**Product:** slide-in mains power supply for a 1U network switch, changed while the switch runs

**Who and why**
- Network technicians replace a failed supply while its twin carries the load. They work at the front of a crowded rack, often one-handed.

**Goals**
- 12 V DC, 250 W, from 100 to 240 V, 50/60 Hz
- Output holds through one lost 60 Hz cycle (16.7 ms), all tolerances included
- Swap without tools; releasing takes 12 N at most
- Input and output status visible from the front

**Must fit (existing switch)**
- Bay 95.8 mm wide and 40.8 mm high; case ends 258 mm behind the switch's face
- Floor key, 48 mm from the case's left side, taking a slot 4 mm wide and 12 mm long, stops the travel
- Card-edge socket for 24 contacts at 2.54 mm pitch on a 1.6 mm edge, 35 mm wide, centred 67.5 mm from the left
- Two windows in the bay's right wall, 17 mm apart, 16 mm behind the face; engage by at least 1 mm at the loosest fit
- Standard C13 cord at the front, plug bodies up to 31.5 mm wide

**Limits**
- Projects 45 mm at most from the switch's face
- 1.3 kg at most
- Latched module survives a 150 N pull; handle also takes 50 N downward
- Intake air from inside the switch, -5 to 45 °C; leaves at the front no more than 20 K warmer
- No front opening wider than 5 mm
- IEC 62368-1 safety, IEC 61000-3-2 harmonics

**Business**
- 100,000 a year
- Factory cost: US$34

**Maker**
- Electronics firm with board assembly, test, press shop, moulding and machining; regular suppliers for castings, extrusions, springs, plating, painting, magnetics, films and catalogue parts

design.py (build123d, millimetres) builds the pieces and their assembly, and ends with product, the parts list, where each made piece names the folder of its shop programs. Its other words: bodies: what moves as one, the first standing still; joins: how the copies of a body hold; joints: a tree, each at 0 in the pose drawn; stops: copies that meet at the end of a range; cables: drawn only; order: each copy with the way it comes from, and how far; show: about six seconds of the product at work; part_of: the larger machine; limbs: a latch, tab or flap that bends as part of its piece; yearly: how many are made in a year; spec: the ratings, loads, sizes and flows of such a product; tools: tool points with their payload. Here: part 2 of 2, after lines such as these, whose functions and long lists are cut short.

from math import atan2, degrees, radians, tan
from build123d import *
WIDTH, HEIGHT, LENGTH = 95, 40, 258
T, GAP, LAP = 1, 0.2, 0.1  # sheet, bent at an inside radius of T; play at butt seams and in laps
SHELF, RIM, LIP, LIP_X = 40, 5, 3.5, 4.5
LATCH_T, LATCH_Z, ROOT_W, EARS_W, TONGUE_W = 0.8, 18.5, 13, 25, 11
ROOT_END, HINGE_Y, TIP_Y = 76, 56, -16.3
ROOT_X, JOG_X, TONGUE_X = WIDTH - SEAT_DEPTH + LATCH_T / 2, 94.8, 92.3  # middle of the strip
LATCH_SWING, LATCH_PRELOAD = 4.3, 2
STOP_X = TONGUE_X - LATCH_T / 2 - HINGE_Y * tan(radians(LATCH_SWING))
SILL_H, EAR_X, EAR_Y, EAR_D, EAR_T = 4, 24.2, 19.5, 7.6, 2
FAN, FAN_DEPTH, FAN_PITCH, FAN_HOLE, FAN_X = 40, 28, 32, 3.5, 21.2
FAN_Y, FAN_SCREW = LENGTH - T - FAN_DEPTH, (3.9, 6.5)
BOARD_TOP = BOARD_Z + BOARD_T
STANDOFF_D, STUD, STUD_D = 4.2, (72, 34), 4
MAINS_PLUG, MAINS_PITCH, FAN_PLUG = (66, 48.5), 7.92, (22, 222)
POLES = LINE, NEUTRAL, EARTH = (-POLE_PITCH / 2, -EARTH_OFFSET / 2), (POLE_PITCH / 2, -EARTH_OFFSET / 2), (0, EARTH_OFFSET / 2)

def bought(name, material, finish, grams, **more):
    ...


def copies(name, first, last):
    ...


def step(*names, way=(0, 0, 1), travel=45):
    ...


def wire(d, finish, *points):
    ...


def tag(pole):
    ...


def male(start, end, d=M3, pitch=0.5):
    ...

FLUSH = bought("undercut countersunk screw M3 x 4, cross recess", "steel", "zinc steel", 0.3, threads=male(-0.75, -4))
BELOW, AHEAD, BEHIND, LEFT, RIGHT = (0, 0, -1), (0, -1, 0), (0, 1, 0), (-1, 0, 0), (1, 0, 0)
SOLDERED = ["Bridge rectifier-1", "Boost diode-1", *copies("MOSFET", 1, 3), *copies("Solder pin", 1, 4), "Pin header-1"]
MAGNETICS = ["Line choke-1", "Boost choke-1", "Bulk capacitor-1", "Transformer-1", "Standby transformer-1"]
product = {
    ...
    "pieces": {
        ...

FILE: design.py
        "Transformer": bought("LLC transformer 35:2:2, 600 uH, 100 uH leakage, 3.2 kV, 4 W loss", "ferrite", "#d8b030 plastic", 95),
        "Standby transformer": bought("flyback transformer EE16 10 W, 120:16 with a bias winding of 20 wound on the secondary, 1.7 mH, 3.2 kV", "ferrite", "#d8b030 plastic", 9),
        "Bulk capacitor": bought("electrolytic capacitor 220 uF 450 V 105 C, 25 x 35", "aluminium", "#20242c plastic", 28),

        "Pin header": bought("right-angle pin header 2.54, 16 places, 14 pins", "brass", "black plastic", 1.5),
        "Solder pin": bought("knurled solder pin 2 x 8, tinned", "brass", "tin", 0.2),
        "Earth lug": bought("crimp ring terminal M4, 1 mm2", "copper", "tin", 0.8),
        "Toothed washer": bought("toothed washer DIN 6798 A 4.3", "steel", "zinc steel", 0.2),
        "Earth nut": {"bought": "ISO4032 M4"},
        "Earth stud": {"bought": "STUD M4x8"},
        "Standoff": {"bought": "STANDOFF M3x6"},
        "Rivet": {"bought": "RIVET 2.5x1.8"},
        "Board screw": {"bought": "ISO7045 M3x6"},  # like all M3 screws here it has a locking patch
        "Sink screw": {"bought": "ISO7045 M3x6"},
        "Fan screw": bought("undercut countersunk thread-forming screw 3.9 x 6.5, cross recess", "steel", "zinc steel", 0.5, threads=male(-0.75, -FAN_SCREW[1], FAN_SCREW[0], -1.4)),
        "Handle screw": bought("wafer-head screw M3 x 3, cross recess", "steel", "zinc steel", 0.4, threads=male(0, -T - EAR_T)),
        "Cover screw": FLUSH,
        "Case screw": FLUSH,
    },
    "bodies": {"case": ["Base-1"], "rotor": ["Fan rotor-1"]},
    "joins": [
        ["Contact strip-1", "Faceplate-1", "weld"],  # spot welds
        ["Latch seat-1", "Base-1", "weld"],  # spot welds
        ["Inlet-1", "Faceplate-1", "snap"],
        ["Release tab-1", "Latch spring-1", "snap"],
        ["Handle clip-1", "Handle bar-1", "snap"],
        ["Liner-1", "Base-1", "glue"],  # self-adhesive
        ["Top liner-1", "Cover-1", "glue"],
        ["Air baffle-1", "Top liner-1", "glue"],  # transfer tape
        *([name, "Main board-1", "glue"] for name in ("Bulk capacitor-1", "Boost choke-1", "Transformer-1")),  # silicone
        ["Pin header-1", "Control card-1", "solder"],
        *([name, "Base-1", "press"] for name in ("Earth stud-1", *copies("Standoff", 1, 7))),  # self-clinching
        *([name, "Main board-1", "stake"] for name in copies("Light pipe", 1, 2)),
        *([name, "Boost heat sink-1", "press"] for name in copies("Solder pin", 1, 2)),
        *([name, "Half-bridge heat sink-1", "press"] for name in copies("Solder pin", 3, 4)),
        *([name, "Main board-1", "solder"] for name in SOLDERED + MAGNETICS),
    ],
    "joints": [{"name": "fan", "type": "hinge", "on": "case", "moves": "rotor", "at": [FAN_X, FAN_Y + FAN_DEPTH / 2, FAN / 2], "axis": [0, -1, 0]}],
    # The strip bends along its whole length
    "limbs": [{"name": "latch", "of": "Latch spring-1", "box": [[STOP_X, TIP_Y - 1, 0], [WIDTH + 5, HINGE_Y, HEIGHT]], "at": [ROOT_X, HINGE_Y, LATCH_Z],
               "axis": [0, 0, -1], "range": [0, LATCH_SWING], "with": ["Release tab-1"]}],
    "stops": [{"joint": "latch", "at": end, "between": ["latch", "Faceplate-1"]} for end in (0, LATCH_SWING)],
    # Line, neutral and fan leads end in plugs on the board's headers, and the inlet's tags are sleeved
    "cables": [
        wire(2.4, "#7a4a28 plastic", tag(LINE), ((69, 42, 28), (1, 1, 0)), ((MAINS_PLUG[0] + MAINS_PITCH, MAINS_PLUG[1], BOARD_TOP), BELOW)),
        wire(2.4, "#2858b0 plastic", tag(NEUTRAL), ((70, 41, 22), (-1, 1, 0)), ((*MAINS_PLUG, BOARD_TOP), BELOW)),
        wire(2.4, "#7fb030 plastic", tag(EARTH), ((63, 33, 30), LEFT), ((57, 35, 20), BELOW), ((STUD[0] - 11, STUD[1], T + 2.9), RIGHT)),
        *(wire(1, colour, ((FAN_PLUG[0] + 2 * k - 4.2, FAN_Y, FAN / 2), AHEAD), ((FAN_PLUG[0] + 2 * k, FAN_PLUG[1], BOARD_TOP), BELOW))
          for k, colour in enumerate(("black plastic", "#c0281e plastic", "#d8b030 plastic", "#2858b0 plastic"))),
    ],
    "order": [
        step("Base-1"),
        step("Latch seat-1"),
        step("Earth stud-1", *copies("Standoff", 1, 7), way=BELOW, travel=10),
        step("Liner-1"),
        step("Latch spring-1", way=RIGHT, travel=15),
        step("Rivet-1", "Rivet-2", way=RIGHT, travel=10),
        {"group": "boost stage", "steps": [
            step("Boost heat sink-1"), step("Solder pin-1", "Solder pin-2", way=BELOW, travel=10),
            step("Bridge rectifier-1", "MOSFET-1", "Boost diode-1", way=RIGHT, travel=10), step(*copies("Sink screw", 1, 3), way=RIGHT, travel=15)]},
        {"group": "half bridge", "steps": [
            step("Half-bridge heat sink-1"), step("Solder pin-3", "Solder pin-4", way=BELOW, travel=10),
            step("MOSFET-2", "MOSFET-3", way=RIGHT, travel=10), step("Sink screw-4", "Sink screw-5", way=RIGHT, travel=15)]},
        {"group": "control", "steps": [step("Control card-1"), step("Pin header-1", way=RIGHT, travel=10)]},
        {"group": "board", "steps": [step("Main board-1"), step("@boost stage"), step("@half bridge"), step("@control"), step(*MAGNETICS), step("Light pipe-1", "Light pipe-2")]},
        step("@board"),
        step("Latch guard-1"),
        step(*copies("Board screw", 1, 7)),
        {"group": "front", "steps": [step("Faceplate-1"), step("Contact strip-1", travel=10), step("Inlet-1", "Inlet pin-1", "Inlet pin-2", "Earth pin-1", way=AHEAD, travel=35)]},
        step("@front", way=AHEAD, travel=55),
        step(*copies("Case screw", 4, 6), way=BELOW, travel=10),
        step("Toothed washer-1"), step("Earth lug-1"), step("Earth nut-1"),
        {"group": "grip", "steps": [step("Handle bar-1"), step("Handle-1", travel=15), step("Handle clip-1", travel=15)]},
        {"group": "shelf", "steps": [step("Shelf-1"), step("@grip", travel=15), step("Handle screw-1", "Handle screw-2", travel=15)]},
        {"put": ["@shelf"], "path": [[0, 0, -15]]},
        step(*copies("Case screw", 1, 3), way=BELOW, travel=10),
        {"group": "rear", "steps": [step("Rear panel-1"), step("Fan-1", "Fan rotor-1", way=AHEAD, travel=30), step(*copies("Fan screw", 1, 4), way=BEHIND, travel=10)]},
        step("@rear", way=BEHIND, travel=35),
        step("Case screw-7", "Case screw-8", way=BELOW, travel=10),
        {"group": "lid", "steps": [step("Cover-1"), step("Top liner-1", way=BELOW, travel=15), step("Air baffle-1", way=BELOW, travel=15)]},
        step("@lid", travel=35),
        step("Cover screw-1", travel=10), step("Cover screw-2", "Cover screw-3", way=RIGHT, travel=10), step("Cover screw-4", "Cover screw-5", way=LEFT, travel=10),
        step("Release tab-1", way=AHEAD, travel=20),
    ],
    "show": [
        {"light": True, "seconds": 0.5}, {"move": {"fan": 2160}, "seconds": 2.5, "steady": True}, {"light": False, "seconds": 0.5},
        {"move": {"latch": LATCH_SWING}, "seconds": 1.2}, {"move": {"latch": 0}, "seconds": 1},
    ],
    "spec": {
        "size": [SHELF + LENGTH, WIDTH, HEIGHT], "grams": 1160, "volts": 230, "watts": 250,  # 100 to 240 V in, 250 W out at 12 V
        "mates": [["Inlet-1", "C14"], ["Fan-1", "fan 40"], ["Rear panel-1", "fan 40 seat"]],
        "swap": {"pull": [0, -1, 0], "grip": "Handle bar-1", "release": "latch", "tools": False},
        "air": {"in": [0, 1, 0], "watts": 30, "rise": 15, "inlet": 45},
        "live": {"Inlet pin-1": 240, "Inlet pin-2": 240, "Boost heat sink-1": 400, "Half-bridge heat sink-1": 400},  # the sinks lie on the primary's return
        "loads": [{"on": "Handle bar-1", "newtons": newtons, "way": list(way)} for newtons, way in ((150, AHEAD), (60, BEHIND), (50, BELOW))],
    },
}
